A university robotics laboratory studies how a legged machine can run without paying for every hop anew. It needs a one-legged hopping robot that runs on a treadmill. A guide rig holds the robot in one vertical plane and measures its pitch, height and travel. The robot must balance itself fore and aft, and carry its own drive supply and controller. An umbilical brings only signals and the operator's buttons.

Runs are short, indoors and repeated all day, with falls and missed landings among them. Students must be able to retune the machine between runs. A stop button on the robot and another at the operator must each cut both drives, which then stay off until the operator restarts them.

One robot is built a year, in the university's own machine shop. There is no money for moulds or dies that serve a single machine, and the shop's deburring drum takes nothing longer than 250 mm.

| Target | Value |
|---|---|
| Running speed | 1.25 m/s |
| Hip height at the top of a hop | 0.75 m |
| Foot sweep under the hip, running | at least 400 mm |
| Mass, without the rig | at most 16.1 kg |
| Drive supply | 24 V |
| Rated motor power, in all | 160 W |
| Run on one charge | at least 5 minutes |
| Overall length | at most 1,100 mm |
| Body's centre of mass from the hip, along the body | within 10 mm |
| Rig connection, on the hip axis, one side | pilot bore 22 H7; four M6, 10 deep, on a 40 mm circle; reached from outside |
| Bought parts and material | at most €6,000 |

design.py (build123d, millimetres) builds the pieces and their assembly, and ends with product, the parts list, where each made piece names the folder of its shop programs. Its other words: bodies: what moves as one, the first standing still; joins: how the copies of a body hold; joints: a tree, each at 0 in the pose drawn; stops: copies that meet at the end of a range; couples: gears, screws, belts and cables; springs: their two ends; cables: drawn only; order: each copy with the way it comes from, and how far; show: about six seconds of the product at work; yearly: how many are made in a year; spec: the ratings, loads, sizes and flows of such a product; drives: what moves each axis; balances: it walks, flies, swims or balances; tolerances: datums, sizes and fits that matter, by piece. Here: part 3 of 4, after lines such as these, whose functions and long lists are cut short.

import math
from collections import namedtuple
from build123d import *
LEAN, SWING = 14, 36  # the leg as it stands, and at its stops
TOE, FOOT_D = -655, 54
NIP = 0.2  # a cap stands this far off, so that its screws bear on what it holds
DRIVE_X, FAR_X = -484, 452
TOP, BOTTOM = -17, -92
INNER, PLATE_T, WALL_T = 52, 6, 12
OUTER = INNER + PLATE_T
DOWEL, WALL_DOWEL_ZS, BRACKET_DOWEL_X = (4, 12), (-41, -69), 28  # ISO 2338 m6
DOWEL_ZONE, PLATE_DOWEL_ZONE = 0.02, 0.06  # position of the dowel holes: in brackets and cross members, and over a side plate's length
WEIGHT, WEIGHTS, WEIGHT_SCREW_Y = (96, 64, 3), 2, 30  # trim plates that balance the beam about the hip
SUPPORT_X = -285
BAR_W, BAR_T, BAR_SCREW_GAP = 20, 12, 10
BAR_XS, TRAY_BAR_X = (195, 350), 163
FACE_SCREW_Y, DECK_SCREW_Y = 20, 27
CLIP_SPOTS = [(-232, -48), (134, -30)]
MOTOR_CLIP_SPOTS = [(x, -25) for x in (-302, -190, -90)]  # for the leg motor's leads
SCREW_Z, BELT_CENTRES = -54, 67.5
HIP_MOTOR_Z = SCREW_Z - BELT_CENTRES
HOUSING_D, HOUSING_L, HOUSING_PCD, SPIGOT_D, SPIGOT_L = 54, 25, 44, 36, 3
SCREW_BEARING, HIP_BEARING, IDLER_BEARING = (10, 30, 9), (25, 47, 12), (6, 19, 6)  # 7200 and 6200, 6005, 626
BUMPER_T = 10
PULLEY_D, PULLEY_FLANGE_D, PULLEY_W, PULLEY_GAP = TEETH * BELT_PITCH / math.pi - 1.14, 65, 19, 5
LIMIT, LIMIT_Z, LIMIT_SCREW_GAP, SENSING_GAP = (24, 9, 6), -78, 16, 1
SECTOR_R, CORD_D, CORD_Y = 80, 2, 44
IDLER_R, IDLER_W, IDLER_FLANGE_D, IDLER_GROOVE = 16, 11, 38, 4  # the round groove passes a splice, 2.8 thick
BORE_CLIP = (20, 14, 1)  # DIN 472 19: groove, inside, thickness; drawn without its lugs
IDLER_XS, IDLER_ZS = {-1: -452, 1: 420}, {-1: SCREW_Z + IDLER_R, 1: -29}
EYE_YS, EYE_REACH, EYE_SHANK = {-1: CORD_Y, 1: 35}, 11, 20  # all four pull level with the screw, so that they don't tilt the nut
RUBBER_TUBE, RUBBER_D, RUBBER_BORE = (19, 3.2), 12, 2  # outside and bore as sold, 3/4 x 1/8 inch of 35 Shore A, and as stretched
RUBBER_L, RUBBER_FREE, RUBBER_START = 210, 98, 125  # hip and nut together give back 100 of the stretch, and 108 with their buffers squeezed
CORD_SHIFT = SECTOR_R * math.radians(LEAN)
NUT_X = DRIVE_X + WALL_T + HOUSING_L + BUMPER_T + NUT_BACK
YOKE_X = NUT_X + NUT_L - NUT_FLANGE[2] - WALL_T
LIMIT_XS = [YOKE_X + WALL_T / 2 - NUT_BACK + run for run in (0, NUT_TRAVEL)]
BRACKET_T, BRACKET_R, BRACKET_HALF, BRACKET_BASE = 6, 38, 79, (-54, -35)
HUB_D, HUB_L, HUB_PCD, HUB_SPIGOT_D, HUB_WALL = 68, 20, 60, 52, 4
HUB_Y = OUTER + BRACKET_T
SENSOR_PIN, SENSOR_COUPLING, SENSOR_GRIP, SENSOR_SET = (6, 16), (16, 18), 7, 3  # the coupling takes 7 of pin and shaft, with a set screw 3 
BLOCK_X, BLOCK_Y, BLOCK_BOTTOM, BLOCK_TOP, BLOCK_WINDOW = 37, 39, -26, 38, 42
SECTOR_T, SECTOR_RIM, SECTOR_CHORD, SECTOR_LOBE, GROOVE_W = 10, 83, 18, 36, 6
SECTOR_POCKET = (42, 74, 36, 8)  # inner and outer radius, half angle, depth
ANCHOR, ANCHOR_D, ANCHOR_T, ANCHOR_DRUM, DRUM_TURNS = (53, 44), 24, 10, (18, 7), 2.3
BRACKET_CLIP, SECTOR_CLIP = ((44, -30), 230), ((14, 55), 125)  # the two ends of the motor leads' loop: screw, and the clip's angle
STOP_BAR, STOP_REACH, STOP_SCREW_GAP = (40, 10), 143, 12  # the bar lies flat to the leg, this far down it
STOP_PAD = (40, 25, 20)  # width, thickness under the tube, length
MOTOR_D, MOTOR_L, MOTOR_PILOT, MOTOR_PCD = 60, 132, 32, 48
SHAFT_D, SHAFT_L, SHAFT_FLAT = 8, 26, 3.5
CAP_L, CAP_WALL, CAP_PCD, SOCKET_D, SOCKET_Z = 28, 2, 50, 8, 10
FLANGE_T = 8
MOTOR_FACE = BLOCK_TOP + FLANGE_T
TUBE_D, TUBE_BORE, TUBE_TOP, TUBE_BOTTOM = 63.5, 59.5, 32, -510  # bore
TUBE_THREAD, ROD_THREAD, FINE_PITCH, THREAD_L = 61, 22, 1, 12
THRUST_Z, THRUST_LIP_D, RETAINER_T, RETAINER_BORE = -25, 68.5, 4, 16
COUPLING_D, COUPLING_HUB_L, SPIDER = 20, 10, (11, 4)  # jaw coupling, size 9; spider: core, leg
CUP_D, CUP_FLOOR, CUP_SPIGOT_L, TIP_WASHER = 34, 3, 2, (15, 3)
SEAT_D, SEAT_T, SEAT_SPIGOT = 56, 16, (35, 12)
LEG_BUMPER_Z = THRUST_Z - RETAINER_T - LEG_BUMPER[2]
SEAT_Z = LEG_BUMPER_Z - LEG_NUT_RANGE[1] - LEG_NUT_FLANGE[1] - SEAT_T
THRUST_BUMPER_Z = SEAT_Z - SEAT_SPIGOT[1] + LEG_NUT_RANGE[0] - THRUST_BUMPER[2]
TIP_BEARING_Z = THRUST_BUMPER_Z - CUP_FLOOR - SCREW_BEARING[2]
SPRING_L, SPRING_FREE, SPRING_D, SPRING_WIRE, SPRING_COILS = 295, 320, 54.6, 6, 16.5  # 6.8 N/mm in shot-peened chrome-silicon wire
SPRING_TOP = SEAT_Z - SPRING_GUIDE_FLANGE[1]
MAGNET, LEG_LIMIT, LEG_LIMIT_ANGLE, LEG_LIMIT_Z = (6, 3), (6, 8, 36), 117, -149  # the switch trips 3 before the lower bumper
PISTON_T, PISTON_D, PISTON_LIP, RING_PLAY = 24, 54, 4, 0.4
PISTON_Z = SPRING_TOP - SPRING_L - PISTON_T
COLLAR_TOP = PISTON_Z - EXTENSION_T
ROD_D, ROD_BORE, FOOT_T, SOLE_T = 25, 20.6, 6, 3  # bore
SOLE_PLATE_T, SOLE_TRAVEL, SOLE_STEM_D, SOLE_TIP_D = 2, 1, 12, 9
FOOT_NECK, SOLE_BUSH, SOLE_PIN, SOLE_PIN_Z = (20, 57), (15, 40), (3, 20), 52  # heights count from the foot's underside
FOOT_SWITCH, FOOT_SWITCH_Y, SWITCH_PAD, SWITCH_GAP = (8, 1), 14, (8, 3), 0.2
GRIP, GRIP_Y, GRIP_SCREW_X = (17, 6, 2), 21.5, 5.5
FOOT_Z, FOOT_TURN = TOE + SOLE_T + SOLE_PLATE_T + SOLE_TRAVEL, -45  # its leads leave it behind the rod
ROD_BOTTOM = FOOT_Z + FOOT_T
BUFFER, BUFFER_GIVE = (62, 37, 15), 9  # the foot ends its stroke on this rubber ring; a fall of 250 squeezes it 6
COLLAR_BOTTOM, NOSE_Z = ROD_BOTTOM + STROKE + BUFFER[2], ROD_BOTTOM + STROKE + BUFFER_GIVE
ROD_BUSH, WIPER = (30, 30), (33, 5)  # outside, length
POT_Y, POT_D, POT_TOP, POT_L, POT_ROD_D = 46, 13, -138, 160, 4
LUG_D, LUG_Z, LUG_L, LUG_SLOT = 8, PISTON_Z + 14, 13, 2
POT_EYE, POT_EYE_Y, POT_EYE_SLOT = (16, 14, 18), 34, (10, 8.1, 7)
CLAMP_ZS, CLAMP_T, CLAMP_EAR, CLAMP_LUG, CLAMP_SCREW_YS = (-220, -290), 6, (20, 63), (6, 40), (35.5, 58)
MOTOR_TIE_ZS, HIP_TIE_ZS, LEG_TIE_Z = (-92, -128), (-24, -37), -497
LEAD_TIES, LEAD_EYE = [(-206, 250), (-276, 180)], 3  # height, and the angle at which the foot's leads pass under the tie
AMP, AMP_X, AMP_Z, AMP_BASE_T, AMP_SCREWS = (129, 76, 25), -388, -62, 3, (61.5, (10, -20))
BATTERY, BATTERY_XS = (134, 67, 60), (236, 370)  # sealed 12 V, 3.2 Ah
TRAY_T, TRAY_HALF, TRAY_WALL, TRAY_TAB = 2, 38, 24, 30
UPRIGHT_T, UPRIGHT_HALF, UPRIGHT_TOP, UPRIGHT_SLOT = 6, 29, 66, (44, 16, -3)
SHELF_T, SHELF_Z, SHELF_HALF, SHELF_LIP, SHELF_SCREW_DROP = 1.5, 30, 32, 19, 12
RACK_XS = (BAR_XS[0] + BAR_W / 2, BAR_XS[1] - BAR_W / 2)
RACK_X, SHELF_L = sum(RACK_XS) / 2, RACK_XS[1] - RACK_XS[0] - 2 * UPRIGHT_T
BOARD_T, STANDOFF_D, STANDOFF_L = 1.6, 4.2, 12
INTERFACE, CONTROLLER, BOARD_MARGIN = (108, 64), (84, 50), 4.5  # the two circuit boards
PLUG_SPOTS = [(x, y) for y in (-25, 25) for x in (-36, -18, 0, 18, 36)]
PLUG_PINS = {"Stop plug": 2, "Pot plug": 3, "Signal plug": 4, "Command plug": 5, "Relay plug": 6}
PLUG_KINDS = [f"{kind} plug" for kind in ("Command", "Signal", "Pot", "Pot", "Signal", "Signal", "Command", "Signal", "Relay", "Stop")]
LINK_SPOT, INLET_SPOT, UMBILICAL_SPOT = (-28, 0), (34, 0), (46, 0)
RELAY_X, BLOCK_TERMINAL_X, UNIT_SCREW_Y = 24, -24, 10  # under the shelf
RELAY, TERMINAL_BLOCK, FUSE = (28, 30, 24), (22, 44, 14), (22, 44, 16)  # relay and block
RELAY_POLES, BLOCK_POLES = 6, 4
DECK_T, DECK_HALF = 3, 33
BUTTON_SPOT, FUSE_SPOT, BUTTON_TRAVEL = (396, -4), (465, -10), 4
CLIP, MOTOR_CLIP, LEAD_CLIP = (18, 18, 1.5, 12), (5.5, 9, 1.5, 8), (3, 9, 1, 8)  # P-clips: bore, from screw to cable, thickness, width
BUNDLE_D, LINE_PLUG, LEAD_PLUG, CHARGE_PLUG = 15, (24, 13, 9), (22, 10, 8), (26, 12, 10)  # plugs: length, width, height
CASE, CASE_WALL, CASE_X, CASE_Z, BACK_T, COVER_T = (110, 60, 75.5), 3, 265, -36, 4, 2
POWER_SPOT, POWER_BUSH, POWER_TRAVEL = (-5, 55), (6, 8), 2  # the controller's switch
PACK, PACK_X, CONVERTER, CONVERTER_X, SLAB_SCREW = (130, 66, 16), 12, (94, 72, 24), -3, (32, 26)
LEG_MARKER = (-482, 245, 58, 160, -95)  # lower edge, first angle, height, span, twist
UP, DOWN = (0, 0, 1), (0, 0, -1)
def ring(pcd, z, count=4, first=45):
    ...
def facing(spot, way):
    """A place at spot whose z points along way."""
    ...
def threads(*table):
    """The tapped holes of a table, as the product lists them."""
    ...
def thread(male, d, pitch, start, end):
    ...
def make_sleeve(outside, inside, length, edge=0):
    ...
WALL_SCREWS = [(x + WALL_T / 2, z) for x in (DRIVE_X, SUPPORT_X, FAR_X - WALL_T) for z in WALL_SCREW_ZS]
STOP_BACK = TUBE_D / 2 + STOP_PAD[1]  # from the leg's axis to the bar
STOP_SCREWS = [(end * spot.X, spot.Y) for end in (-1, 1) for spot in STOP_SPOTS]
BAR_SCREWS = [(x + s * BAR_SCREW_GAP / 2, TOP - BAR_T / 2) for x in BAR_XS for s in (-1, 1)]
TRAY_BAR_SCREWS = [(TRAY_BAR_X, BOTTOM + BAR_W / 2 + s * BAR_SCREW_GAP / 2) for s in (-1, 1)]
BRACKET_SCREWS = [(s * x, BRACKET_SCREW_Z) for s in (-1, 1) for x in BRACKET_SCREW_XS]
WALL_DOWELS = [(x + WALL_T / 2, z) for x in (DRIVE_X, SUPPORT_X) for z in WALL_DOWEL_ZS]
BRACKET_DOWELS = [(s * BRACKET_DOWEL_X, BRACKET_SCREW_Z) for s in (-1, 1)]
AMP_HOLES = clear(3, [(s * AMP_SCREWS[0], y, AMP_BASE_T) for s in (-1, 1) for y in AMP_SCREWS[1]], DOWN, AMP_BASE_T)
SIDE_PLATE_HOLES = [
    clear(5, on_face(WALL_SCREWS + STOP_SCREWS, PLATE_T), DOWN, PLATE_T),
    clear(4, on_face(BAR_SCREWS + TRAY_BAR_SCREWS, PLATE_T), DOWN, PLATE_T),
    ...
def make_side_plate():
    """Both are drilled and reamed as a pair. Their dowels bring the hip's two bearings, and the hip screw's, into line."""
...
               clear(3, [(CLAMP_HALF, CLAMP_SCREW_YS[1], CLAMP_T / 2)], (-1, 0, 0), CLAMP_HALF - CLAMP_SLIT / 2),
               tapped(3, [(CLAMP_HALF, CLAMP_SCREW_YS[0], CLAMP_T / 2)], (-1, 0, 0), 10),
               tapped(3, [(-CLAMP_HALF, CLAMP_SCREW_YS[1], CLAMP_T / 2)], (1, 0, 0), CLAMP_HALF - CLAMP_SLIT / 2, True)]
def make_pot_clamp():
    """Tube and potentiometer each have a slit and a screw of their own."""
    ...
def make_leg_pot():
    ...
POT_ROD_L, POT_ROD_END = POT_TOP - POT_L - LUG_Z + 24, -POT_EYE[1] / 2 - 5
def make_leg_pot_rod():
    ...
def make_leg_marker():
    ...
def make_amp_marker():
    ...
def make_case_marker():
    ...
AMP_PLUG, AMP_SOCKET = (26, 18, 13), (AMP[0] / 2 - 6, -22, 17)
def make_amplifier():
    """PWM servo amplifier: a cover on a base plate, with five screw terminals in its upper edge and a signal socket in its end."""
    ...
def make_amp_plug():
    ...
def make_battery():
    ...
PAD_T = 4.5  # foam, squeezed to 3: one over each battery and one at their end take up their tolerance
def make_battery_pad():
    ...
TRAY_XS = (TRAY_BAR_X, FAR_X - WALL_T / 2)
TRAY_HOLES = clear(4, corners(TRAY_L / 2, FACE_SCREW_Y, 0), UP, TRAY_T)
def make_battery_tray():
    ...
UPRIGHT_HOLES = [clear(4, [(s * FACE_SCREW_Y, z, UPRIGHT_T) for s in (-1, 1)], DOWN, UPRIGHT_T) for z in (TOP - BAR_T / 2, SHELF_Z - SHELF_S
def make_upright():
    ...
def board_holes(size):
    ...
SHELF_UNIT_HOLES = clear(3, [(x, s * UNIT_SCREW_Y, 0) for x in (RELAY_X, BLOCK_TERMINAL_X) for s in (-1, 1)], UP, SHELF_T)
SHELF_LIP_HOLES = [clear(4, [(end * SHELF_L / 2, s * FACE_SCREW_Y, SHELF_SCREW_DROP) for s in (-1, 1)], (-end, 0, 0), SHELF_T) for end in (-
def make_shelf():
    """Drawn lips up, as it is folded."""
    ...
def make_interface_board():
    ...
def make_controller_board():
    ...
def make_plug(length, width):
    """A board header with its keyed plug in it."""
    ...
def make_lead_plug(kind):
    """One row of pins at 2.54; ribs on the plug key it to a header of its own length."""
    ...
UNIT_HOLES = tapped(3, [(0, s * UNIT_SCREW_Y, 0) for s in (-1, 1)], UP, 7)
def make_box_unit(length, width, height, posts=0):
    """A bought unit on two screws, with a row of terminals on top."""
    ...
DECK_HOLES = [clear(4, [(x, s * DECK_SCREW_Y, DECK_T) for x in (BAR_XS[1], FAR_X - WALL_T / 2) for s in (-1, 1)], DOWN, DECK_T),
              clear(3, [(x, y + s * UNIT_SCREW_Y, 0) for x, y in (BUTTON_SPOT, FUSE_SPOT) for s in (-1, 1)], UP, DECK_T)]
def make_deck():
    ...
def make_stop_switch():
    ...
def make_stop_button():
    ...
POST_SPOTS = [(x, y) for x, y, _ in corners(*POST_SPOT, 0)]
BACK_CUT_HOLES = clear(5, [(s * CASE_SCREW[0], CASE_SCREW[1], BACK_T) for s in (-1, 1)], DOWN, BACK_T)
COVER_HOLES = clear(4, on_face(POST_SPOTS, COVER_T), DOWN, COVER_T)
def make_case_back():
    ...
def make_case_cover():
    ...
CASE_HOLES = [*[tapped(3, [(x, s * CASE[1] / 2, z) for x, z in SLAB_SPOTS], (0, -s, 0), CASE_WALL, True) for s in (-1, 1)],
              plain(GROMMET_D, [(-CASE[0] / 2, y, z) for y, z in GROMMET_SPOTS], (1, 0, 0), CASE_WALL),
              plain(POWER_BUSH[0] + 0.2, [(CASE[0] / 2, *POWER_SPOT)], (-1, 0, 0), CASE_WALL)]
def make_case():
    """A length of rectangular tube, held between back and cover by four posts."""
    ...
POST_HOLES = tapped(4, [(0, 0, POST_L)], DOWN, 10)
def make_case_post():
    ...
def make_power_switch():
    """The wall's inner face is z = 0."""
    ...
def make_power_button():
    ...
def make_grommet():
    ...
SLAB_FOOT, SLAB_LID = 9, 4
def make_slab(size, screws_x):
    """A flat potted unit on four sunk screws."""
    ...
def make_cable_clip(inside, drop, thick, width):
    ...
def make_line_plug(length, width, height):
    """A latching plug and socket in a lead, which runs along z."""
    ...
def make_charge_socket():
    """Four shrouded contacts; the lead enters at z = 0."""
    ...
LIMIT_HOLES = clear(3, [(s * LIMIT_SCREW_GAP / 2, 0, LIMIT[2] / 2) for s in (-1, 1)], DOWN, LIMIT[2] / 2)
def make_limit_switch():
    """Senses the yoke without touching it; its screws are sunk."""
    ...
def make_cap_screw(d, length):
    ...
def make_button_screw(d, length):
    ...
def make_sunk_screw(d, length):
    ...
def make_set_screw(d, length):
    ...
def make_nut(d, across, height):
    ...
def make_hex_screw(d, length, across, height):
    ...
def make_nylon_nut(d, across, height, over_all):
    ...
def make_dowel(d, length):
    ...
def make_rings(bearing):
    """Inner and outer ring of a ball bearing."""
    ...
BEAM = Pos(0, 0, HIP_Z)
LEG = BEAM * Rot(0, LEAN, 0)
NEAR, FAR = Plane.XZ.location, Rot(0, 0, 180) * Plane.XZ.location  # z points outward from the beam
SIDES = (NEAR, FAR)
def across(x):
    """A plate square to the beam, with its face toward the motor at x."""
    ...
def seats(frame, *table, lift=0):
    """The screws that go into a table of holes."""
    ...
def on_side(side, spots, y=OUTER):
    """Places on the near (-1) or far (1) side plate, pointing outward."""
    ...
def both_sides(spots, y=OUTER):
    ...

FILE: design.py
def cord_angle(end):
    """Where the cord from the motor's end (-1) or the far end (1) meets the sector, from upright."""
    x, z = IDLER_XS[end], IDLER_ZS[end]
    return math.atan2(x, z) - end * math.acos((SECTOR_R - IDLER_R) / math.hypot(x, z))


def on_cord(end, side, run):
    """A place on the sloping cord, with z pointing from the sector to the idler."""
    return BEAM * Rot(0, math.degrees(cord_angle(end)), 0) * Plane((end * run, side * CORD_Y, SECTOR_R), x_dir=(0, 1, 0), z_dir=(end, 0, 0)).location


STRANDS = [(end, side) for end in (-1, 1) for side in (-1, 1)]
RUBBERS = [on_cord(end, side, RUBBER_START + end * CORD_SHIFT) for end, side in STRANDS]
PLUGS = [place * Rot(180, 0, 0) for place in RUBBERS] + [place * Pos(0, 0, RUBBER_L) for place in RUBBERS]
IDLERS = [BEAM * facing((IDLER_XS[end], side * CORD_Y, IDLER_ZS[end]), (0, side, 0)) for end, side in STRANDS]
IDLER_RINGS = [idler * Pos(0, 0, -IDLER_CLIP_Z) for idler in IDLERS]
KEEPERS = [BEAM * Pos(IDLER_XS[end], side * INNER, IDLER_ZS[end]) * Rot(0, math.degrees(cord_angle(end)) / 2, 0) * facing((0, 0, 0), (0, -side, 0)) for end, side in STRANDS]
STOPS = [BEAM * Rot(0, 0, turn) * Rot(0, -SWING, 0) * Pos(0, 0, -STOP_REACH) for turn in (180, 0)]  # on the leg's axis as it meets each stop
EYES = [BEAM * facing((YOKE_X + WALL_T * (end > 0), side * EYE_YS[end], SCREW_Z), (end, 0, 0)) for end, side in STRANDS]

HIP_SCREW = BEAM * facing((HIP_SHOULDER_X, 0, SCREW_Z), (-1, 0, 0))
HIP_NUT = across(NUT_X) * Pos(0, SCREW_Z)
HIP_MOTOR = BEAM * facing((DRIVE_X + WALL_T, 0, HIP_MOTOR_Z), (-1, 0, 0)) * Rot(0, 0, 180)
LEG_MOTOR = LEG * Pos(0, 0, MOTOR_FACE) * Rot(180, 0, 0)
MOTORS = (HIP_MOTOR, LEG_MOTOR)
CAPS = [motor * Pos(0, 0, -MOTOR_L) * Rot(180, 0, 0) for motor in MOTORS]
PULLEYS = [HIP_SCREW * Pos(0, 0, HIP_SHOULDER_X - PULLEY_X), HIP_MOTOR * Pos(0, 0, WALL_T + PULLEY_GAP)]
HOUSING = across(DRIVE_X + WALL_T) * Pos(0, SCREW_Z)
LEG_SCREW = LEG * Pos(0, 0, THRUST_Z)
THRUST_BEARINGS = [screw * Pos(0, 0, k * SCREW_BEARING[2]) for screw in (HIP_SCREW, LEG_SCREW) for k in (0, 1)]
FLOATING_BEARING = across(SUPPORT_X + WALL_T - SCREW_BEARING[2]) * Pos(0, SCREW_Z)
HUBS = [BEAM * side * Pos(0, 0, HUB_Y) for side in SIDES]
SECTORS = [LEG * side * Pos(0, 0, BLOCK_Y) for side in SIDES]
ANCHORS = [sector * Pos(s * ANCHOR[0], ANCHOR[1], SECTOR_T) for sector in SECTORS for s in (-1, 1)]
STUBS = [sector * Pos(0, 0, SECTOR_T) for sector in SECTORS]
SENSOR_COUPLING_AT = STUBS[0] * Pos(0, 0, SENSOR_COUPLING_Z)
TIP_BEARING, CUP = LEG * Pos(0, 0, TIP_BEARING_Z), LEG * Pos(0, 0, THRUST_BUMPER_Z)
SEAT = LEG * Pos(0, 0, SEAT_Z)
SPRING = LEG * Pos(0, 0, SPRING_TOP)
LEG_LIMIT_AT = LEG * Pos(0, 0, LEG_LIMIT_Z) * Rot(0, 0, LEG_LIMIT_ANGLE)
NUT_KEY = LEG * facing((0, KEY_FLOOR, KEY_Z), (0, 1, 0))
COUPLING = LEG_SCREW * Pos(0, 0, JOURNAL_L)
COUPLING_HUBS = [COUPLING, COUPLING * Pos(0, 0, 3 * COUPLING_HUB_L) * Rot(180, 0, 0)]
CLAMPS = [LEG * Pos(0, 0, z) for z in CLAMP_ZS]
FOOT, SOLE_PLATE = (LEG * Pos(0, 0, z) * Rot(0, 0, FOOT_TURN) for z in (FOOT_Z, TOE + SOLE_T))
WEIGHT_AT = across(FAR_X) * Pos(0, WEIGHT_Z)
AMPS = [BEAM * Pos(AMP_X, 0, AMP_Z) * side * Pos(0, 0, OUTER) for side in SIDES]
TRAY = BEAM * Pos(sum(TRAY_XS) / 2, 0, BOTTOM - TRAY_T)
UPRIGHTS = [across(RACK_XS[0]), BEAM * Pos(RACK_XS[1], 0, 0) * Rot(0, 0, 180) * Plane.YZ.location]
SHELF = BEAM * Pos(RACK_X, 0, SHELF_Z) * Rot(180, 0, 0)
RACK_BOARD = BEAM * Pos(RACK_X, 0, SHELF_Z - SHELF_T + STANDOFF_L)
RACK_PLUGS = {kind: [RACK_BOARD * Pos(x, y, BOARD_T) for (x, y), there in zip(PLUG_SPOTS, PLUG_KINDS) if there == kind] for kind in PLUG_PINS}
DECK = BEAM * Pos(0, 0, TOP)
BUTTON = DECK * Pos(*BUTTON_SPOT, DECK_T)
BACK = BEAM * Pos(CASE_X, 0, CASE_Z) * NEAR * Pos(0, 0, OUTER)
CASE_AT = BACK * Pos(0, 0, BACK_T)
COVER = CASE_AT * Pos(0, 0, CASE[2])
POWER = CASE_AT * facing((CASE[0] / 2 - CASE_WALL, *POWER_SPOT), (1, 0, 0))
CASE_BOARD = BACK * Pos(0, 0, STANDOFF_L)
SLABS = [CASE_AT * facing((x, s * CASE[1] / 2, CASE[2] / 2), (0, s, 0)) for s, x in ((1, PACK_X), (-1, CONVERTER_X))]
CLIPS = [BEAM * Pos(x, 0, z) * side * Pos(0, 0, OUTER) for side in SIDES for x, z in CLIP_SPOTS]
LIMITS = [BEAM * facing((x, INNER, LIMIT_Z), (0, -1, 0)) for x in LIMIT_XS]
SHELF_SCREWS = seats(SHELF, *SHELF_LIP_HOLES, lift=UPRIGHT_T)
# The leg encoder's lead is gripped on both sides of the hip: under a screw of the near upright, and on the motor flange.
LEAD_CLIPS = [BEAM * Pos(RACK_XS[0], FACE_SCREW_Y, SHELF_Z - SHELF_SCREW_DROP) * Rot(0, -90, 0), LEG * Pos(BLOCK_X, 0, BLOCK_TOP + FLANGE_T / 2) * Rot(0, 90, 0)]

# The leg motor's leads are gripped along the near plate, and on both sides of their loop round the hub: on the bracket and on the sector.
MOTOR_CLIPS = [*[BEAM * NEAR * Pos(x, z, OUTER) for x, z in MOTOR_CLIP_SPOTS], HUBS[0] * Pos(BRACKET_CLIP[0]) * Rot(0, 0, BRACKET_CLIP[1]), STUBS[0] * Pos(SECTOR_CLIP[0]) * Rot(0, 0, SECTOR_CLIP[1])]
MOTOR_CLIP_SEATS = [clip * Pos(0, 0, 2 * MOTOR_CLIP[2]) for clip in MOTOR_CLIPS]
LEAD_TIES_AT = [LEG * Pos(0, 0, z) * Rot(0, 0, angle) for z, angle in LEAD_TIES]

# The harness: each side's bundle, as a line between its two clips, and the plugs that hang in the leads, each with the way that its lead runs
BUNDLE_SAG = {-1: [(84, 76, -62), (20, 76, -80), (-96, 74, -78), (-165, 72, -75)], 1: [(84, 78, -64), (20, 78, -70), (-70, 78, -72), (-165, 72, -68)]}
HARNESS_TIES = [((x, -y, z), (1, 0, slope)) for (x, y, z), slope in zip(BUNDLE_SAG[-1][1:], (0.13, -0.03, -0.09))]
LINE_PLUG_SPOTS = [((-348, -72, -6), (1, 0, -0.45)), ((-411, 86, 30), (-1, 0, -0.5))]
LEAD_PLUG_SPOT, CHARGE_SPOT = ((-8, -58, -126), (-0.3, 0, -1)), ((248, -50, -128), (1, 0, -1))


def along(place, direction):
    return BEAM * Pos(place) * Rot(0, math.degrees(math.atan2(direction[0], direction[2])), 0)


def at(places, *shapes):
    """Copies of one or more shapes at each place."""
    return [place * shape for shape in shapes for place in places]


if __name__ == "__main__":
    thrust_inner, thrust_outer = make_rings(SCREW_BEARING)
    hip_inner, hip_outer = make_rings(HIP_BEARING)
    idler_inner, idler_outer = make_rings(IDLER_BEARING)
    m4_nut = make_nut(4, 7, 3.2)
    assembly = Compound(children=[
        *at([BEAM * NEAR * Pos(0, 0, z) for z in (INNER, -OUTER)], make_side_plate()),  # Side plate
        across(DRIVE_X) * make_end_plate(),  # End plate-1
        across(SUPPORT_X) * make_inner_support(),  # Inner support-1
        across(FAR_X - WALL_T) * make_far_member(),  # Far member-1
        *at([BEAM * Pos(x, 0, TOP - BAR_T / 2) for x in BAR_XS] + [BEAM * Pos(TRAY_BAR_X, 0, BOTTOM + BAR_W / 2) * Rot(0, 90, 0)], make_cross_bar()),  # Cross bar
        *at([stop * Pos(STOP_BACK + STOP_BAR[1] / 2, 0, 0) for stop in STOPS], make_stop_bar()),  # Stop bar
        *at([stop * Pos(0, 0, z) for stop in STOPS for z in (-STOP_PAD[2], 0)], make_stop_pad()),  # Stop pad
        *at(both_sides(WALL_SCREWS + STOP_SCREWS), make_cap_screw(5, 16)),  # Frame screw

        *at(both_sides(TRAY_BAR_SCREWS + BAR_SCREWS), make_cap_screw(4, 16)),  # Bar screw
        *at([place for side in (-1, 1) for place in on_side(side, WALL_DOWELS, OUTER - DOWEL[1]) + on_side(side, BRACKET_DOWELS, INNER)], make_dowel(*DOWEL)),  # Dowel
        *at([WEIGHT_AT * Pos(0, 0, k * WEIGHT[2]) for k in range(WEIGHTS)], make_trim_weight()),  # Trim weight
        *at(seats(WEIGHT_AT, WEIGHT_HOLES, lift=(WEIGHTS - 1) * WEIGHT[2]), make_cap_screw(5, 16)),  # Weight screw

        *at(MOTORS, make_motor_stator()),  # Motor stator
        *at(MOTORS, make_motor_rotor()),  # Motor rotor
        *at([cap * Pos(0, 0, 2) for cap in CAPS], make_encoder()),  # Encoder
        *at([cap * Pos(0, 0, 2) for cap in CAPS], make_code_wheel()),  # Code wheel
        *at([seat for cap in CAPS for seat in seats(cap * Pos(0, 0, 2), ENCODER_HOLES)], make_cap_screw(3, 22)),  # Encoder screw
        *at(CAPS, make_encoder_cap()),  # Encoder cap
        *at([seat for cap in CAPS for seat in seats(cap, CAP_HOLES[0])], make_cap_screw(3, 30)),  # Cap screw
        *at([cap * Pos(0, 0, SOCKET_Z) for cap in CAPS], make_encoder_plug()),  # Encoder plug
        *at([HIP_MOTOR * Pos(0, 0, z) for z in HIP_TIE_ZS] + [LEG_MOTOR * Pos(0, 0, z) * Rot(0, 0, 120) for z in MOTOR_TIE_ZS], make_tie(MOTOR_D, 5)),  # Motor tie

        *at([HIP_MOTOR * Pos(bolt) for bolt in ring(MOTOR_PCD, WALL_T)], make_sleeve(9, 4.3, 0.8)),  # Slot washer
        *at([HIP_MOTOR * Pos(bolt) for bolt in ring(MOTOR_PCD, WALL_T + 0.8)], make_hex_screw(4, 20, 7, 2.8)),  # Hip motor screw
        PULLEYS[0] * make_pulley(recessed=True),  # Screw pulley-1
        PULLEYS[1] * make_pulley(),  # Motor pulley-1
        *at([pulley * facing((SHAFT_FLAT + 6, 0, PULLEY_SET_Z), (1, 0, 0)) for pulley in PULLEYS], make_set_screw(4, 6)),  # Pulley set screw
        across(PULLEY_X - PULLEY_W / 2) * Pos(0, SCREW_Z - BELT_CENTRES / 2) * Rot(0, 0, 90) * make_belt(),  # Belt-1
        HOUSING * make_screw_housing(),  # Screw housing-1
        *at(seats(across(DRIVE_X), HOUSING_SCREW_HOLES), make_sunk_screw(4, 25)),  # Housing screw
        *at(THRUST_BEARINGS + [TIP_BEARING], thrust_inner),  # Thrust inner ring
        *at(THRUST_BEARINGS + [TIP_BEARING], thrust_outer),  # Thrust outer ring
        *at([screw * Pos(0, 0, 2 * SCREW_BEARING[2]) for screw in (HIP_SCREW, LEG_SCREW)], make_nut(10, 16, 5)),  # Locknut
        FLOATING_BEARING * thrust_inner,  # Floating inner ring-1
        FLOATING_BEARING * thrust_outer,  # Floating outer ring-1
        HIP_SCREW * make_hip_ball_screw(),  # Hip ball screw-1
        HIP_NUT * make_hip_ball_nut(),  # Hip ball nut-1
        *at(seats(HIP_NUT, NUT_HOLES), make_cap_screw(4, 20)),  # Yoke screw
        across(YOKE_X) * make_yoke(),  # Yoke-1
        *at([across(YOKE_X) * Pos(y, z) for y, z, _ in GUIDE_SPOTS], make_guide_bush()),  # Guide bush
        *at([across(YOKE_X - CIRCLIP[2]) * Pos(y, z) for y, z, _ in GUIDE_SPOTS], make_sleeve(*CIRCLIP)),  # Circlip
        *at([across(GUIDE_X) * Pos(y, z) for y, z, _ in GUIDE_SPOTS], make_guide_rod()),  # Guide rod
        *at([across(DRIVE_X) * facing((y, z, 0), DOWN) for y, z, _ in GUIDE_SPOTS], make_button_screw(4, 16)),  # Rod screw
        *at([HOUSING * Pos(0, 0, HOUSING_L), across(SUPPORT_X - BUMPER_T) * Pos(0, SCREW_Z)], make_nut_bumper()),  # Nut bumper
        *at(EYES, make_cord_eye()),  # Cord eye
        *at(EYES, m4_nut),  # Eye nut
        *at(LIMITS, make_limit_switch()),  # Limit switch
        *at([seat for place in LIMITS for seat in seats(place, LIMIT_HOLES)], make_cap_screw(3, 8)),  # Limit screw

        *at(IDLERS, make_idler()),  # Idler
        *at(IDLER_RINGS, idler_inner),  # Idler inner ring
        *at(IDLER_RINGS, idler_outer),  # Idler outer ring
        *at([idler * Pos(0, 0, IDLER_CLIP_Z) for idler in IDLERS], make_sleeve(*BORE_CLIP)),  # Idler circlip
        *at([idler * Pos(0, 0, IDLER_CLIP_Z) for idler in IDLERS], make_idler_spacer()),  # Idler spacer
        *at(KEEPERS, make_cord_keeper()),  # Cord keeper
        *at([place * Rot(180, 0, 0) for place in IDLER_RINGS], make_cap_screw(6, 16)),  # Idler screw
        *at(RUBBERS, make_hip_spring()),  # Hip spring
        *at(PLUGS, make_spring_plug()),  # Spring plug
        *at(PLUGS, make_lashing()),  # Lashing

        *at([hub * Pos(0, 0, -BRACKET_T) for hub in HUBS], make_hip_bracket()),  # Hip bracket
        *at(both_sides(BRACKET_SCREWS, HUB_Y), make_cap_screw(5, 12)),  # Bracket screw
        HUBS[0] * make_hub(),  # Hub-1
        HUBS[1] * make_rig_hub(),  # Rig hub-1
        HUBS[1] * Pos(0, 0, HIP_BEARING[2] - SPIGOT_L) * make_wave_washer(),  # Wave washer-1
        *at([hub * Pos(0, 0, -SPIGOT_L) for hub in HUBS], hip_inner),  # Hip inner ring
        *at([hub * Pos(0, 0, -SPIGOT_L) for hub in HUBS], hip_outer),  # Hip outer ring
        *at([seat for hub in HUBS for seat in seats(hub, HUB_HOLES[0])], make_cap_screw(4, 25)),  # Hub screw
        HUBS[0] * Pos(0, 0, HUB_L) * make_hip_sensor(),  # Hip sensor-1
        LEG * NEAR * Pos(0, 0, HUB_Y + HUB_L) * make_hip_sensor_shaft(),  # Hip sensor shaft-1
        *at(seats(HUBS[0] * Pos(0, 0, HUB_L), SENSOR_HOLES, lift=HUB_WALL), make_cap_screw(3, 10)),  # Sensor screw
        STUBS[0] * Pos(0, 0, SENSOR_PIN_Z) * make_dowel(*SENSOR_PIN),  # Sensor pin-1
        SENSOR_COUPLING_AT * make_sensor_coupling(),  # Sensor coupling-1
        *at(seats(SENSOR_COUPLING_AT, SENSOR_COUPLING_HOLES), make_set_screw(3, 5)),  # Sensor set screw

        LEG * make_hip_block(),  # Hip block-1
        *at(SECTORS, make_sector()),  # Sector
        *at(STUBS, make_stub_axle()),  # Stub axle
        *at([seat for stub in STUBS for seat in seats(stub, STUB_HOLES[0])], make_sunk_screw(5, 25)),  # Axle screw
        *at(ANCHORS, make_cord_anchor()),  # Cord anchor
        *at([anchor * Pos(0, 0, ANCHOR_T) for anchor in ANCHORS], make_button_screw(5, 20)),  # Anchor screw
        *at([stub * Pos(x, y, ANCHOR_T) for stub in STUBS for x, y, _ in LOCK_SPOTS[::2]], make_set_screw(3, 16)),  # Lock screw
        LEG * Pos(0, 0, BLOCK_TOP) * make_motor_flange(),  # Motor flange-1
        *at(seats(LEG * Pos(0, 0, BLOCK_TOP), FLANGE_HOLES[0]), make_cap_screw(5, 20)),  # Flange screw
        LEG * make_thrust_housing(),  # Thrust housing-1
        *at(seats(LEG * Pos(0, 0, BLOCK_TOP), FLANGE_HOLES[1]), make_sunk_screw(4, 16)),  # Leg motor screw
        LEG_SCREW * make_retainer(),  # Retainer-1
        *at(seats(LEG_SCREW, RETAINER_HOLES), make_cap_screw(4, 10)),  # Retainer screw
        LEG * Pos(0, 0, LEG_BUMPER_Z) * make_leg_bumper(),  # Leg bumper-1
        *at(COUPLING_HUBS, make_coupling_hub()),  # Coupling hub
        COUPLING * Pos(0, 0, COUPLING_HUB_L) * make_coupling_spider(),  # Coupling spider-1
        *at([hub * facing((SHAFT_FLAT + 6, 0, COUPLING_HUB_L / 2), (1, 0, 0)) for hub in COUPLING_HUBS], make_set_screw(4, 6)),  # Coupling set screw
        LEG_SCREW * make_leg_ball_screw(),  # Leg ball screw-1
        CUP * make_thrust_bumper(),  # Thrust bumper-1
        CUP * make_bumper_cup(),  # Bumper cup-1
        TIP_BEARING * Pos(0, 0, -TIP_WASHER[1]) * make_tip_washer(),  # Tip washer-1
        *at(seats(LEG_SCREW, TIP_HOLES, lift=TIP_WASHER[1] + NIP), make_cap_screw(6, 12)),  # Tip screw
        SEAT * Pos(0, 0, SEAT_T) * make_leg_ball_nut(),  # Leg ball nut-1
        SEAT * make_spring_seat(),  # Spring seat-1
        SEAT * make_seat_ring(),  # Seat ring-1
        *at(seats(SEAT, MAGNET_HOLE, lift=-MAGNET_HOLE.depth), make_disc(*MAGNET)),  # Magnet
        LEG_LIMIT_AT * make_leg_limit_switch(),  # Leg limit switch-1
        SEAT * make_spring_guide(),  # Spring guide-1
        *at(seats(SEAT * Pos(0, 0, SEAT_T), LEG_NUT_HOLES), make_cap_screw(4, 16)),  # Seat screw
        NUT_KEY * make_nut_key(),  # Nut key-1
        *at(seats(NUT_KEY, KEY_HOLES), make_button_screw(4, 20)),  # Key screw
        LEG * make_leg_tube(),  # Leg tube-1
        SPRING * Pos(0, 0, -SPRING_L) * make_leg_spring(),  # Leg spring-1
        LEG * Pos(0, 0, PISTON_Z) * make_piston(),  # Piston-1
        LEG * Pos(0, 0, PISTON_Z + PISTON_LIP) * make_piston_ring(),  # Piston ring-1
        LEG * Pos(0, 0, ROD_BOTTOM) * make_lower_rod(),  # Lower rod-1
        LEG * make_collar(),  # Collar-1
        LEG * Pos(0, 0, NOSE_Z + WIPER[1]) * make_rod_bush(),  # Rod bush-1
        LEG * Pos(0, 0, NOSE_Z) * make_rod_wiper(),  # Rod wiper-1
        LEG * Pos(0, 0, COLLAR_BOTTOM - BUFFER[2]) * make_foot_buffer(),  # Foot buffer-1
        LEG * Pos(0, 0, COLLAR_TOP) * make_extension_stop(),  # Extension stop-1
        FOOT * make_foot(),  # Foot-1
        FOOT * Pos(0, FOOT_SWITCH_Y, FOOT_POCKET - FOOT_SWITCH[1]) * make_disc(*FOOT_SWITCH),  # Foot switch-1
        FOOT * Pos(0, GRIP_Y, FOOT_POCKET - GRIP[2]) * make_cord_grip(),  # Cord grip-1
        *at(seats(FOOT, FOOT_HOLES[0]), make_sunk_screw(3, 5)),  # Grip screw
        FOOT * Pos(0, 0, SOLE_BUSH_Z) * make_sole_bush(),  # Sole bush-1
        FOOT * Pos(0, 0, -SOLE_TRAVEL) * make_sole_spring(),  # Sole spring-1
        FOOT * facing((-SOLE_PIN[1] / 2, 0, SOLE_PIN_Z), (1, 0, 0)) * make_dowel(*SOLE_PIN),  # Sole pin-1
        SOLE_PLATE * Pos(0, FOOT_SWITCH_Y, SOLE_PLATE_T) * make_switch_pad(),  # Switch pad-1
        SOLE_PLATE * make_sole_plate(),  # Sole plate-1
        LEG * Pos(0, 0, TOE) * make_sole(),  # Sole-1
        LEG * facing((0, PISTON_D / 2, LUG_Z), (0, 1, 0)) * make_lug_pin(),  # Lug pin-1
        *at(CLAMPS, make_pot_clamp()),  # Pot clamp
        *at([seat for clamp in CLAMPS for seat in seats(clamp, *CLAMP_HOLES[:2])], make_cap_screw(3, 16)),  # Clamp screw
        LEG * Pos(0, POT_Y, POT_TOP) * make_leg_pot(),  # Leg pot-1
        LEG * Pos(0, POT_Y, LUG_Z) * make_leg_pot_rod(),  # Leg pot rod-1
        LEG * facing((0, POT_EYE_Y, LUG_Z), (0, 1, 0)) * make_pot_eye(),  # Pot eye-1
        LEG * facing((0, POT_Y, LUG_Z - POT_EYE[1] / 2), DOWN) * m4_nut,  # Pot nut-1
        LEG * Pos(0, 0, LEG_TIE_Z) * Rot(0, 0, -120) * make_tie(TUBE_D, 8),  # Leg tie-1
        *at(LEAD_TIES_AT, make_lead_tie()),  # Lead tie
        LEG * Pos(0, 0, LEG_MARKER[0]) * Rot(0, 0, LEG_MARKER[1]) * make_leg_marker(),  # Leg marker-1

        *at(AMPS, make_amplifier()),  # Amplifier
        *at([seat for amp in AMPS for seat in seats(amp, AMP_HOLES)], make_cap_screw(3, 8)),  # Amplifier screw
        *at([amp * Pos(AMP_SOCKET) for amp in AMPS], make_amp_plug()),  # Amplifier plug
        AMPS[0] * Pos(0, 0, AMP[2]) * make_amp_marker(),  # Amplifier marker-1
        *at(CLIPS, make_cable_clip(*CLIP)),  # Cable clip
        *at(LEAD_CLIPS, make_cable_clip(*LEAD_CLIP)),  # Lead clip
        *at(MOTOR_CLIPS, make_cable_clip(*MOTOR_CLIP)),  # Motor clip
        *at([clip * Pos(0, 0, 2 * CLIP[2]) for clip in CLIPS] + [LEAD_CLIPS[1] * Pos(0, 0, 2 * LEAD_CLIP[2])] + MOTOR_CLIP_SEATS[:-1], make_button_screw(4, 8)),  # Clip screw
        MOTOR_CLIP_SEATS[-1] * make_button_screw(4, 12),  # Sector clip screw-1
        SECTORS[0] * facing((*SECTOR_CLIP[0], SECTOR_POCKET[3]), DOWN) * make_nylon_nut(4, 7, 3.2, 5),  # Sector clip nut-1
        *at([along(*tie) for tie in HARNESS_TIES], make_tie(BUNDLE_D, 5)),  # Harness tie
        *at([along(*plug) for plug in LINE_PLUG_SPOTS], make_line_plug(*LINE_PLUG)),  # Motor plug
        along(*LEAD_PLUG_SPOT) * make_line_plug(*LEAD_PLUG),  # Foot plug-1
        along(*CHARGE_SPOT) * make_charge_socket(),  # Charge socket-1
        TRAY * make_battery_tray(),  # Battery tray-1
        *at(seats(TRAY, TRAY_HOLES), make_button_screw(4, 10)),  # Tray screw
        *at([BEAM * Pos(x, 0, BOTTOM) * Rot(0, 0, turn) for x, turn in zip(BATTERY_XS, (0, 180))], make_battery()),  # Battery
        *at([BEAM * Pos(x, 0, TOP - BAR_T - PAD_T) for x in BAR_XS] + [across(FAR_X - WALL_T - PAD_T) * Pos(0, BOTTOM + BATTERY[2] / 2)], make_battery_pad()),  # Battery pad
        *at(UPRIGHTS, make_upright()),  # Upright
        *at([seat for upright in UPRIGHTS for seat in seats(upright, UPRIGHT_HOLES[0])], make_button_screw(4, 16)),  # Upright screw
        SHELF * make_shelf(),  # Shelf-1
        *at([SHELF_SCREWS[0] * Pos(0, 0, 2 * LEAD_CLIP[2]), *SHELF_SCREWS[1:]], make_button_screw(4, 16)),  # Shelf screw
        *at([seat * Rot(180, 0, 0) for seat in seats(SHELF, *SHELF_LIP_HOLES, lift=-SHELF_T)], make_nylon_nut(4, 7, 3.2, 5)),  # Shelf nut
        SHELF * Pos(RELAY_X, 0, SHELF_T) * make_box_unit(*RELAY, RELAY_POLES),  # Relay-1
        SHELF * Pos(BLOCK_TERMINAL_X, 0, SHELF_T) * make_box_unit(*TERMINAL_BLOCK, BLOCK_POLES),  # Terminal block-1
        *at(seats(SHELF, SHELF_UNIT_HOLES), make_button_screw(3, 6)),  # Relay screw
        *at([RACK_BOARD * Pos(x, y, -STANDOFF_L) for x, y in board_holes(INTERFACE)] + [BACK * Pos(x, y) for x, y in board_holes(CONTROLLER)], make_sleeve(STANDOFF_D, 3, STANDOFF_L)),  # Standoff
        RACK_BOARD * make_interface_board(),  # Interface board-1
        CASE_BOARD * make_controller_board(),  # Controller board-1
        *at([place * Pos(x, y, BOARD_T) for place, size in ((RACK_BOARD, INTERFACE), (CASE_BOARD, CONTROLLER)) for x, y in board_holes(size)], make_cap_screw(3, 8)),  # Board screw
        *at(RACK_PLUGS["Signal plug"] + [CASE_BOARD * Pos(*INLET_SPOT, BOARD_T) * Rot(0, 0, 90)], make_lead_plug("Signal plug")),  # Signal plug
        *at(RACK_PLUGS["Command plug"], make_lead_plug("Command plug")),  # Command plug
        *at(RACK_PLUGS["Pot plug"], make_lead_plug("Pot plug")),  # Pot plug
        *at(RACK_PLUGS["Relay plug"], make_lead_plug("Relay plug")),  # Relay plug
        *at(RACK_PLUGS["Stop plug"], make_lead_plug("Stop plug")),  # Stop plug
        *at([board * Pos(*LINK_SPOT, BOARD_T) * Rot(0, 0, 90) for board in (RACK_BOARD, CASE_BOARD)], make_plug(41, 9)),  # Link plug
        RACK_BOARD * Pos(*UMBILICAL_SPOT, BOARD_T) * Rot(0, 0, 90) * make_plug(20, 9),  # Umbilical plug-1
        DECK * make_deck(),  # Deck-1
        *at(seats(DECK, DECK_HOLES[0]), make_button_screw(4, 10)),  # Deck screw

        BUTTON * make_stop_switch(),  # Stop switch-1
        BUTTON * make_stop_button(),  # Stop button-1
        DECK * Pos(*FUSE_SPOT, DECK_T) * make_box_unit(*FUSE),  # Fuse holder-1
        *at(seats(DECK, DECK_HOLES[1]), make_button_screw(3, 8)),  # Switch screw
        BACK * make_case_back(),  # Case back-1
        *at(seats(BACK, BACK_CUT_HOLES), make_button_screw(5, 10)),  # Back screw
        *at([CASE_AT * Pos(x, y) for x, y in POST_SPOTS], make_case_post()),  # Case post
        CASE_AT * make_case(),  # Case-1
        *at([CASE_AT * facing(spot, (1, 0, 0)) for spot in CASE_HOLES[2].spots], make_grommet()),  # Grommet
        POWER * make_power_switch(),  # Power switch-1
        POWER * make_power_button(),  # Power button-1
        POWER * Pos(0, 0, CASE_WALL) * make_nut(6, 10, 3),  # Power switch nut-1
        COVER * make_case_cover(),  # Case cover-1
        *at(seats(COVER, COVER_HOLES), make_button_screw(4, 10)),  # Cover screw
        COVER * Pos(0, 0, COVER_T) * make_case_marker(),  # Case marker-1
        SLABS[0] * make_slab(PACK, CONVERTER_X - PACK_X),  # Logic battery-1
        SLABS[1] * make_slab(CONVERTER, 0),  # Converter-1
        *at(seats(CASE_AT, *CASE_HOLES[:2], lift=SLAB_FOOT), make_cap_screw(3, 12)),  # Slab screw
    ])


# ---------------------------------------------------------------- the product
ALUMINIUM, ACETAL, RUBBER = "aluminium 6061-T6", "acetal (POM)", "rubber NR"
BRIGHT, BLACK = "aluminium", "black anodised"


def made(name, material=ALUMINIUM, finish=BRIGHT, **more):
    return {name: {"folder": name.lower().replace(" ", "_"), "material": material, "finish": finish, **more}}


def bought(name, what, finish=None, grams=None, **more):
    return {name: {"bought": what, **({"finish": finish} if finish else {}), **({"grams": grams} if grams else {}), **more}}


def screws(standard, finish, **sizes):
    return {name.replace("_", " ") + " screw": {"bought": f"{standard} {size}", "finish": finish} for name, size in sizes.items()}


def of(name, first, last=None):
    """Copies first to last of a piece."""
    return [f"{name}-{k}" for k in range(first, (last or first) + 1)]


def one(*names, copy=1):
    return [f"{name}-{copy}" for name in names]


def spot(frame, x=0, y=0, z=0):
    return [round(v, 3) for v in (frame * Pos(x, y, z)).position]


def way(frame, x=0, y=0, z=1):
    return [round(v, 6) for v in (frame * Pos(x, y, z)).position - frame.position]


def put(copies, direction=None, travel=60):
    return {"put": copies, **({"from": list(direction), "travel": travel} if direction else {})}


def group(name, steps, direction=None, travel=60):
    return [{"group": name, "steps": steps}, put(["@" + name], direction, travel)]


LEFT, RIGHT, FRONT, REAR = (-1, 0, 0), (1, 0, 0), (0, -1, 0), (0, 1, 0)
LEG_UP, LEG_DOWN, LEG_SIDE = way(LEG), way(LEG, z=-1), way(LEG, 1, 0, 0)
OUTWARD = (FRONT, REAR)
STRAND_NAMES = [f"{end} {side}" for end in ("motor end", "far end") for side in ("near", "rear")]
MOTOR, BALL_SCREWS = "brushed DC motor 24 V 80 W, 60 x 132", ("ball screw 16 x 16 with flanged nut, ends machined", "ball screw 12 x 5 with flanged nut, ends machined")
ENCODER, THRUST = "optical encoder 5 V, 500 lines", "angular-contact ball bearing 7200 B, 10 x 30 x 9"
HIP_POT, LEG_POT, STOP = "servo potentiometer 5 k, 36 mm", "linear potentiometer 5 k, 125 mm stroke", "latching stop switch 24 V 5 A, surface mount"
LOGIC_SWITCH = "latching push switch 12 V 3 A, M6 bush"

PIECES = {
    **made("Side plate", finish=BLACK, threads=threads(*SIDE_PLATE_HOLES)),
    **made("End plate", threads=threads(*WALL_EDGE_HOLES)), **made("Inner support", threads=threads(*WALL_EDGE_HOLES)),
    **made("Far member", finish=BLACK), **made("Trim weight", "mild steel S235", "blackened steel"), **made("Cross bar"), **made("Stop bar", finish=BLACK, threads=threads(*STOP_BAR_HOLES)),
    **made("Stop pad", RUBBER, "black rubber"), **made("Screw housing", finish=BLACK), **made("Yoke", threads=threads(*YOKE_HOLES)),
    **made("Guide bush", ACETAL, "white plastic"), **made("Nut bumper", RUBBER, "black rubber"),
    **made("Idler"), **made("Idler spacer", "stainless steel 303", "stainless steel"), **made("Cord keeper", "stainless steel 304", "stainless steel"), **made("Spring plug"),
    **made("Hip bracket", threads=threads(*BRACKET_HOLES)), **made("Hub", finish=BLACK), **made("Rig hub", finish=BLACK),
    **made("Hip block"), **made("Sector", threads=threads(*SECTOR_HOLES)), **made("Stub axle", "aluminium 7075-T6"), **made("Cord anchor", finish=BLACK),
    **made("Motor flange"), **made("Retainer"), **made("Leg bumper", RUBBER, "black rubber"), **made("Encoder cap", finish=BLACK),
    **made("Thrust housing", threads=thread(True, TUBE_THREAD, FINE_PITCH, TUBE_TOP - THREAD_L, TUBE_TOP - THREAD_RELIEF)),
    **made("Leg tube", finish=BLACK, threads=thread(False, TUBE_THREAD, FINE_PITCH, TUBE_TOP, TUBE_TOP - THREAD_L - 2)
           + thread(False, TUBE_THREAD, FINE_PITCH, TUBE_BOTTOM, TUBE_BOTTOM + THREAD_L + 2)),
    **made("Collar", finish=BLACK, threads=thread(True, TUBE_THREAD, FINE_PITCH, TUBE_BOTTOM + THREAD_L, TUBE_BOTTOM + THREAD_RELIEF)),
    **made("Thrust bumper", RUBBER, "black rubber"), **made("Bumper cup"), **made("Tip washer", "mild steel S235", "blackened steel"),
    **made("Seat ring", ACETAL, "white plastic"), **made("Spring guide", ACETAL, "white plastic"),
    **made("Spring seat"), **made("Nut key", "brass C360", "brass"), **made("Leg spring", "spring steel", "blackened steel"),
    **made("Piston", threads=thread(True, ROD_THREAD, FINE_PITCH, -THREAD_L, -THREAD_RELIEF) + threads(PISTON_HOLES)),
    **made("Piston ring", ACETAL, "white plastic"), **made("Rod bush", ACETAL, "white plastic"),
    **made("Lower rod", "alloy steel 42CrMo4", "blackened steel", threads=thread(False, ROD_THREAD, FINE_PITCH, 0, ROD_THREAD_L)
           + thread(False, ROD_THREAD, FINE_PITCH, ROD_L, ROD_L - ROD_THREAD_L)),
    **made("Foot", finish=BLACK, threads=thread(True, ROD_THREAD, FINE_PITCH, FOOT_T + THREAD_L, FOOT_T + THREAD_RELIEF)),
    **made("Sole plate", "aluminium 7075-T6", BLACK), **made("Sole", RUBBER, "black rubber"), **made("Sole bush", ACETAL, "white plastic"),
    **made("Sole spring", "stainless steel 304", "stainless steel"), **made("Switch pad", "foam", "black rubber"), **made("Cord grip", "mild steel S235", "blackened steel", threads=threads(GRIP_HOLES)),
    **made("Extension stop", RUBBER, "black rubber"), **made("Foot buffer", RUBBER, "black rubber"), **made("Pot clamp", finish=BLACK),
    **made("Lug pin", "stainless steel 303", "stainless steel", threads=thread(True, 6, 1, -9, -THREAD_RELIEF)),
    **made("Pot eye", ACETAL, "black plastic", threads=threads(POT_EYE_HOLES)),
    **made("Battery tray", "aluminium 5052-H32", BLACK), **made("Battery pad", "foam", "black rubber"),
    **made("Upright", "acrylic", "clear"), **made("Shelf", "aluminium 5052-H32"), **made("Deck", finish=BLACK),
    **made("Case", "aluminium 6063-T6"), **made("Case back"), **made("Case cover", finish=BLACK),
    **made("Interface board", "FR4", "green plastic"), **made("Controller board", "FR4", "green plastic"),
    **made("Leg marker", "PET", "#f2d500 plastic", flexible=True), **made("Amplifier marker", "PET", "#f2d500 plastic"), **made("Case marker", "PET", "#f2d500 plastic"),

    **bought("Motor stator", MOTOR, "black paint", 900, threads=threads(*MOTOR_HOLES)), **bought("Motor rotor", MOTOR, "steel", 400),
    **bought("Encoder", ENCODER, "black plastic", 20), **bought("Code wheel", ENCODER, "stainless steel", 4),
    **bought("Encoder plug", "keyed encoder plug, 4 pins", "grey plastic", 8),
    **bought("Screw pulley", "timing pulley HTD 5M, 38 teeth, recessed", BRIGHT, 100, material=ALUMINIUM, threads=threads(PULLEY_HOLES)),
    **bought("Motor pulley", "timing pulley HTD 5M, 38 teeth", BRIGHT, 135, material=ALUMINIUM, threads=threads(PULLEY_HOLES)),
    **bought("Belt", "timing belt HTD 325-5M-15", "black rubber", 20, material="rubber CR"),
    **bought("Hip ball screw", BALL_SCREWS[0], "steel", 300, threads=LOCKNUT_THREAD), **bought("Hip ball nut", BALL_SCREWS[0], "steel", 250),
    **bought("Leg ball screw", BALL_SCREWS[1], "steel", 140, threads=LOCKNUT_THREAD + threads(TIP_HOLES)), **bought("Leg ball nut", BALL_SCREWS[1], "steel", 150),
    **bought("Coupling hub", "jaw coupling hub, size 9, bore 8", BRIGHT, 8, material=ALUMINIUM, threads=threads(COUPLING_HOLES)),
    **bought("Coupling spider", "jaw coupling spider, size 9, 5 N m", "#b8281e plastic", 1.5, material="TPU"),
    **bought("Circlip", "circlip DIN 471 12", "blackened steel", 0.5, material="spring steel", flexible=True),
    **bought("Idler circlip", "circlip DIN 472 19", "blackened steel", 0.8, material="spring steel", flexible=True),
    **bought("Sensor coupling", "slit flexure coupling 16 x 18, bores 6, no backlash", BRIGHT, 8, material=ALUMINIUM, threads=threads(SENSOR_COUPLING_HOLES)),
    **bought("Wave washer", "wave spring washer for a bearing of 47, 100 N", "blackened steel", 1.7, material="spring steel", flexible=True),
    **bought("Thrust inner ring", THRUST, "steel", 10), **bought("Thrust outer ring", THRUST, "steel", 22),
    **bought("Floating inner ring", "BEARING 6200"), **bought("Floating outer ring", "BEARING 6200"),
    **bought("Hip inner ring", "BEARING 6005"), **bought("Hip outer ring", "BEARING 6005"),
    **bought("Idler inner ring", "BEARING 626"), **bought("Idler outer ring", "BEARING 626"),
    **bought("Guide rod", f"hardened and ground shaft 8 h6 x {GUIDE_L}, one end tapped M4", "steel", 80, material="hardened shaft steel", threads=threads(GUIDE_ROD_HOLES)),
    **bought("Cord eye", f"eye bolt M4 x {EYE_SHANK}", "zinc steel", 3.5, threads=thread(True, 4, 0.7, EYE_END, EYE_END + EYE_SHANK - 1)),
    **bought("Hip spring", f"latex tension spring tubing {RUBBER_TUBE[0]} x {RUBBER_TUBE[1]}, {RUBBER_FREE} free, 1.8 N/mm", "#d39a12 rubber", 26, material=RUBBER),
    **bought("Lashing", "waxed whipping twine 0.8", "#e8dcb0 plastic", 0.3, material="fabric"),
    **bought("Hip sensor", HIP_POT, "stainless steel", 40, threads=threads(SENSOR_HOLES)), **bought("Hip sensor shaft", HIP_POT, "stainless steel", 5),
    **bought("Leg pot", LEG_POT, "black paint", 45), **bought("Leg pot rod", LEG_POT, "stainless steel", 15, threads=thread(True, 4, 0.7, POT_ROD_END, 10)),
    **bought("Foot switch", "sealed membrane contact switch 5 V, 8 across, closes at 3 N", "black plastic", 0.2),
    **bought("Rod wiper", "steel-cased rod wiper 25 x 33 x 5", "black rubber", 5, material="rubber NBR"),
    **bought("Limit switch", "flat inductive proximity switch 5 V, 5 mm", "black plastic", 6),
    **bought("Leg limit switch", "magnetic cylinder switch 5 V on a band clamp 63", "black plastic", 12), **bought("Magnet", "MAGNET 6x3"),
    **bought("Amplifier", "PWM servo amplifier 20-80 V, 12 A steady, 25 A peak", "black paint", 290),
    **bought("Amplifier plug", "keyed signal plug, 9 pins", "light grey plastic", 8),
    **bought("Battery", "sealed lead battery 12 V 3.2 Ah", "black plastic", 1350),
    **bought("Logic battery", "NiCd battery pack 12 V 1 Ah with fuse", "black plastic", 300),
    **bought("Converter", "DC-DC converter 12 V to 5 V 15 W", "black paint", 200),
    **bought("Relay", "power relay 24 V 40 A with a second, holding contact", "black plastic", 45, threads=threads(UNIT_HOLES)),
    **bought("Terminal block", "terminal block, two bridged pairs, 40 A", "black plastic", 35, threads=threads(UNIT_HOLES)),
    **bought("Fuse holder", "three-way blade fuse holder with fuses of 30 A, 5 A and 1 A", "#e08a14 plastic", 25, threads=threads(UNIT_HOLES)),
    **bought("Stop switch", STOP, "#d9821e plastic", 25, threads=threads(UNIT_HOLES)), **bought("Stop button", STOP, "#d9641e plastic", 12),
    **bought("Power switch", LOGIC_SWITCH, "black plastic", 5, threads=thread(True, POWER_BUSH[0], 0.75, 0, POWER_BUSH[1])), **bought("Power button", LOGIC_SWITCH, "black plastic", 0.3),
    **{kind: {"bought": f"locking header and plug, {pins} pins at 2.54", "finish": "#f0e8d0 plastic", "grams": round(0.37 * pins, 1)} for kind, pins in PLUG_PINS.items()},
    **bought("Link plug", "box header and plug with crimp contacts, 26 pins at 2.54", "#b8281e plastic", 7),
    **bought("Umbilical plug", "box header and plug with crimp contacts, 10 pins at 2.54", "black plastic", 4),
    **bought("Motor plug", "latching plug and socket, 2 poles, 30 A", "#d9641e plastic", 6), **bought("Foot plug", "latching plug and socket, 2 poles, 3 A", "black plastic", 2),
    **bought("Charge socket", "keyed shrouded socket, 4 poles, 9 A", "#7a2014 plastic", 4),
    **bought("Case post", "hexagon spacer M4 x 75, male and female", BRIGHT, 8, threads=threads(POST_HOLES) + thread(True, 4, 0.7, -BACK_T, 0)),
    **bought("Grommet", "grommet for a 12 mm hole", "black rubber", 1, material="rubber EPDM"),
    **bought("Cable clip", "nylon P-clip 18", "white plastic", 2, material="PA6"), **bought("Lead clip", "nylon P-clip 3", "white plastic", 0.4, material="PA6"),
    **bought("Motor clip", "nylon P-clip 5.5", "white plastic", 0.6, material="PA6"),
    **bought("Motor tie", "cable tie 5 x 250", "#eee6c8 plastic", 1.5, material="PA6"),
    **bought("Leg tie", "cable tie 8 x 250", "#eee6c8 plastic", 2.5, material="PA6"),
    **bought("Lead tie", "cable tie 3 x 250", "#eee6c8 plastic", 1, material="PA6"), **bought("Harness tie", "cable tie 5 x 100", "#eee6c8 plastic", 0.6, material="PA6"),
    **bought("Dowel", "ISO2338 4x12"), **bought("Locknut", "ISO4035 M10x0.75"), **bought("Eye nut", "ISO4032 M4"), **bought("Pot nut", "ISO4032 M4"), **bought("Shelf nut", "ISO10511 M4"),
    **bought("Sensor pin", "ISO2338 6x16"), **bought("Sole pin", "ISO2338 3x20"), **bought("Sector clip nut", "ISO10511 M4"),
    **bought("Power switch nut", "ISO4035 M6x0.75"), **bought("Slot washer", "ISO7089 M4"), **bought("Standoff", "STANDOFF M3x12"),
    **screws("ISO4762", "blackened steel", Frame="M5x16", Bar="M4x16", Weight="M5x16", Encoder="M3x22", Yoke="M4x20", Limit="M3x8", Idler="M6x16",
             Bracket="M5x12", Sensor="M3x10", Flange="M5x20", Retainer="M4x10", Tip="M6x12", Seat="M4x16", Clamp="M3x16", Amplifier="M3x8", Slab="M3x12"),
    **screws("ISO4762", "stainless steel", Hub="M4x25", Cap="M3x30", Board="M3x8"),
    **screws("ISO7380", "stainless steel", Rod="M4x16", Anchor="M5x20", Key="M4x20", Clip="M4x8", Sector_clip="M4x12", Tray="M4x10", Upright="M4x16", Shelf="M4x16", Relay="M3x6",
             Deck="M4x10", Switch="M3x8", Back="M5x10", Cover="M4x10"),
    **screws("ISO10642", "blackened steel", Axle="M5x25", Leg_motor="M4x16", Housing="M4x25", Grip="M3x5"),
    **screws("ISO4026", "blackened steel", Pulley_set="M4x6", Coupling_set="M4x6", Sensor_set="M3x5", Lock="M3x16"),
    **screws("ISO4017", "zinc steel", Hip_motor="M4x20"),  # an open spanner reaches them behind the pulley, to tension the belt
}


def dowelled(table, zone=DOWEL_ZONE):
    """The dowel holes of a table, which are held to a close position: reamed through hardened jig bushes, or on the mill."""
    return {"general": "ISO 2768-mK", "features": [{"at": list(Vector(spot) + Vector(row.way) * row.depth / 2), "d": row.d, "size": "H7", "position": zone}
                                                   for row in table if row.kind == "ream" for spot in row.spots]}


TOLERANCES = {"Side plate": dowelled(SIDE_PLATE_HOLES, PLATE_DOWEL_ZONE), "Hip bracket": dowelled(BRACKET_HOLES),
              "End plate": dowelled(WALL_DOWEL_HOLES), "Inner support": dowelled(WALL_DOWEL_HOLES)}

BODIES = {
    "beam": one("Side plate"),
    "hip nut": one("Hip ball nut", "Yoke") + of("Yoke screw", 1, 4) + of("Guide bush", 1, 2) + of("Circlip", 1, 2) + of("Cord eye", 1, 4) + of("Eye nut", 1, 4),
    "hip screw": one("Hip ball screw", "Screw pulley", "Pulley set screw", "Locknut", "Floating inner ring") + of("Thrust inner ring", 1, 2),
    "hip rotor": one("Motor rotor", "Code wheel", "Motor pulley") + of("Pulley set screw", 2),
    "leg": one("Hip block", "Motor flange", "Thrust housing", "Retainer", "Leg bumper", "Leg tube", "Collar", "Rod bush", "Rod wiper", "Extension stop", "Leg pot",
               "Foot buffer", "Leg limit switch", "Leg tie", "Leg marker", "Hip sensor shaft", "Sensor pin", "Sensor coupling", "Sector clip screw", "Sector clip nut")
           + one("Motor stator", "Encoder", "Encoder cap", "Encoder plug", "Lead clip", copy=2) + of("Clip screw", 5) + of("Motor clip", 5)
           + [copy for name in ("Sector", "Stub axle", "Hip inner ring", "Pot clamp", "Lead tie", "Sensor set screw") for copy in of(name, 1, 2)]
           + [copy for name in ("Encoder screw", "Cap screw", "Motor tie", "Thrust outer ring") for copy in of(name, 3, 4)]
           + [copy for name in ("Cord anchor", "Anchor screw", "Lock screw", "Flange screw", "Leg motor screw", "Retainer screw", "Clamp screw") for copy in of(name, 1, 4)] + of("Axle screw", 1, 8),
    "leg screw": one("Leg ball screw", "Coupling spider", "Tip washer", "Tip screw") + one("Motor rotor", "Code wheel", "Locknut", copy=2) + of("Thrust inner ring", 3, 5)
                 + of("Coupling hub", 1, 2) + of("Coupling set screw", 1, 2),
    "bumper cup": one("Bumper cup", "Thrust bumper") + of("Thrust outer ring", 5),
    "leg nut": one("Leg ball nut", "Spring seat", "Seat ring", "Magnet", "Spring guide", "Nut key", "Key screw", "Leg spring") + of("Seat screw", 1, 4),
    "lower leg": one("Piston", "Piston ring", "Lower rod", "Foot", "Foot switch", "Cord grip", "Sole bush", "Sole spring", "Sole pin", "Lug pin", "Pot eye", "Leg pot rod", "Pot nut")
                 + of("Grip screw", 1, 2),
    "sole": one("Sole plate", "Sole", "Switch pad"),
    "stop button": one("Stop button"),
    "power button": one("Power button"),
    **{f"{name} idler": one("Idler", "Idler outer ring", "Idler circlip", copy=k) for k, name in enumerate(STRAND_NAMES, 1)},
    **{f"{name} upper plug": one("Spring plug", "Lashing", "Hip spring", copy=k) for k, name in enumerate(STRAND_NAMES, 1)},
    **{f"{name} lower plug": one("Spring plug", "Lashing", copy=k) for k, name in enumerate(STRAND_NAMES, 5)},
}

INTERFACE_PLUGS = [copy for kind, places in RACK_PLUGS.items() for copy in of(kind, 1, len(places))] + one("Link plug", "Umbilical plug")
CONTROLLER_PLUGS = ["Link plug-2", "Signal plug-5"]
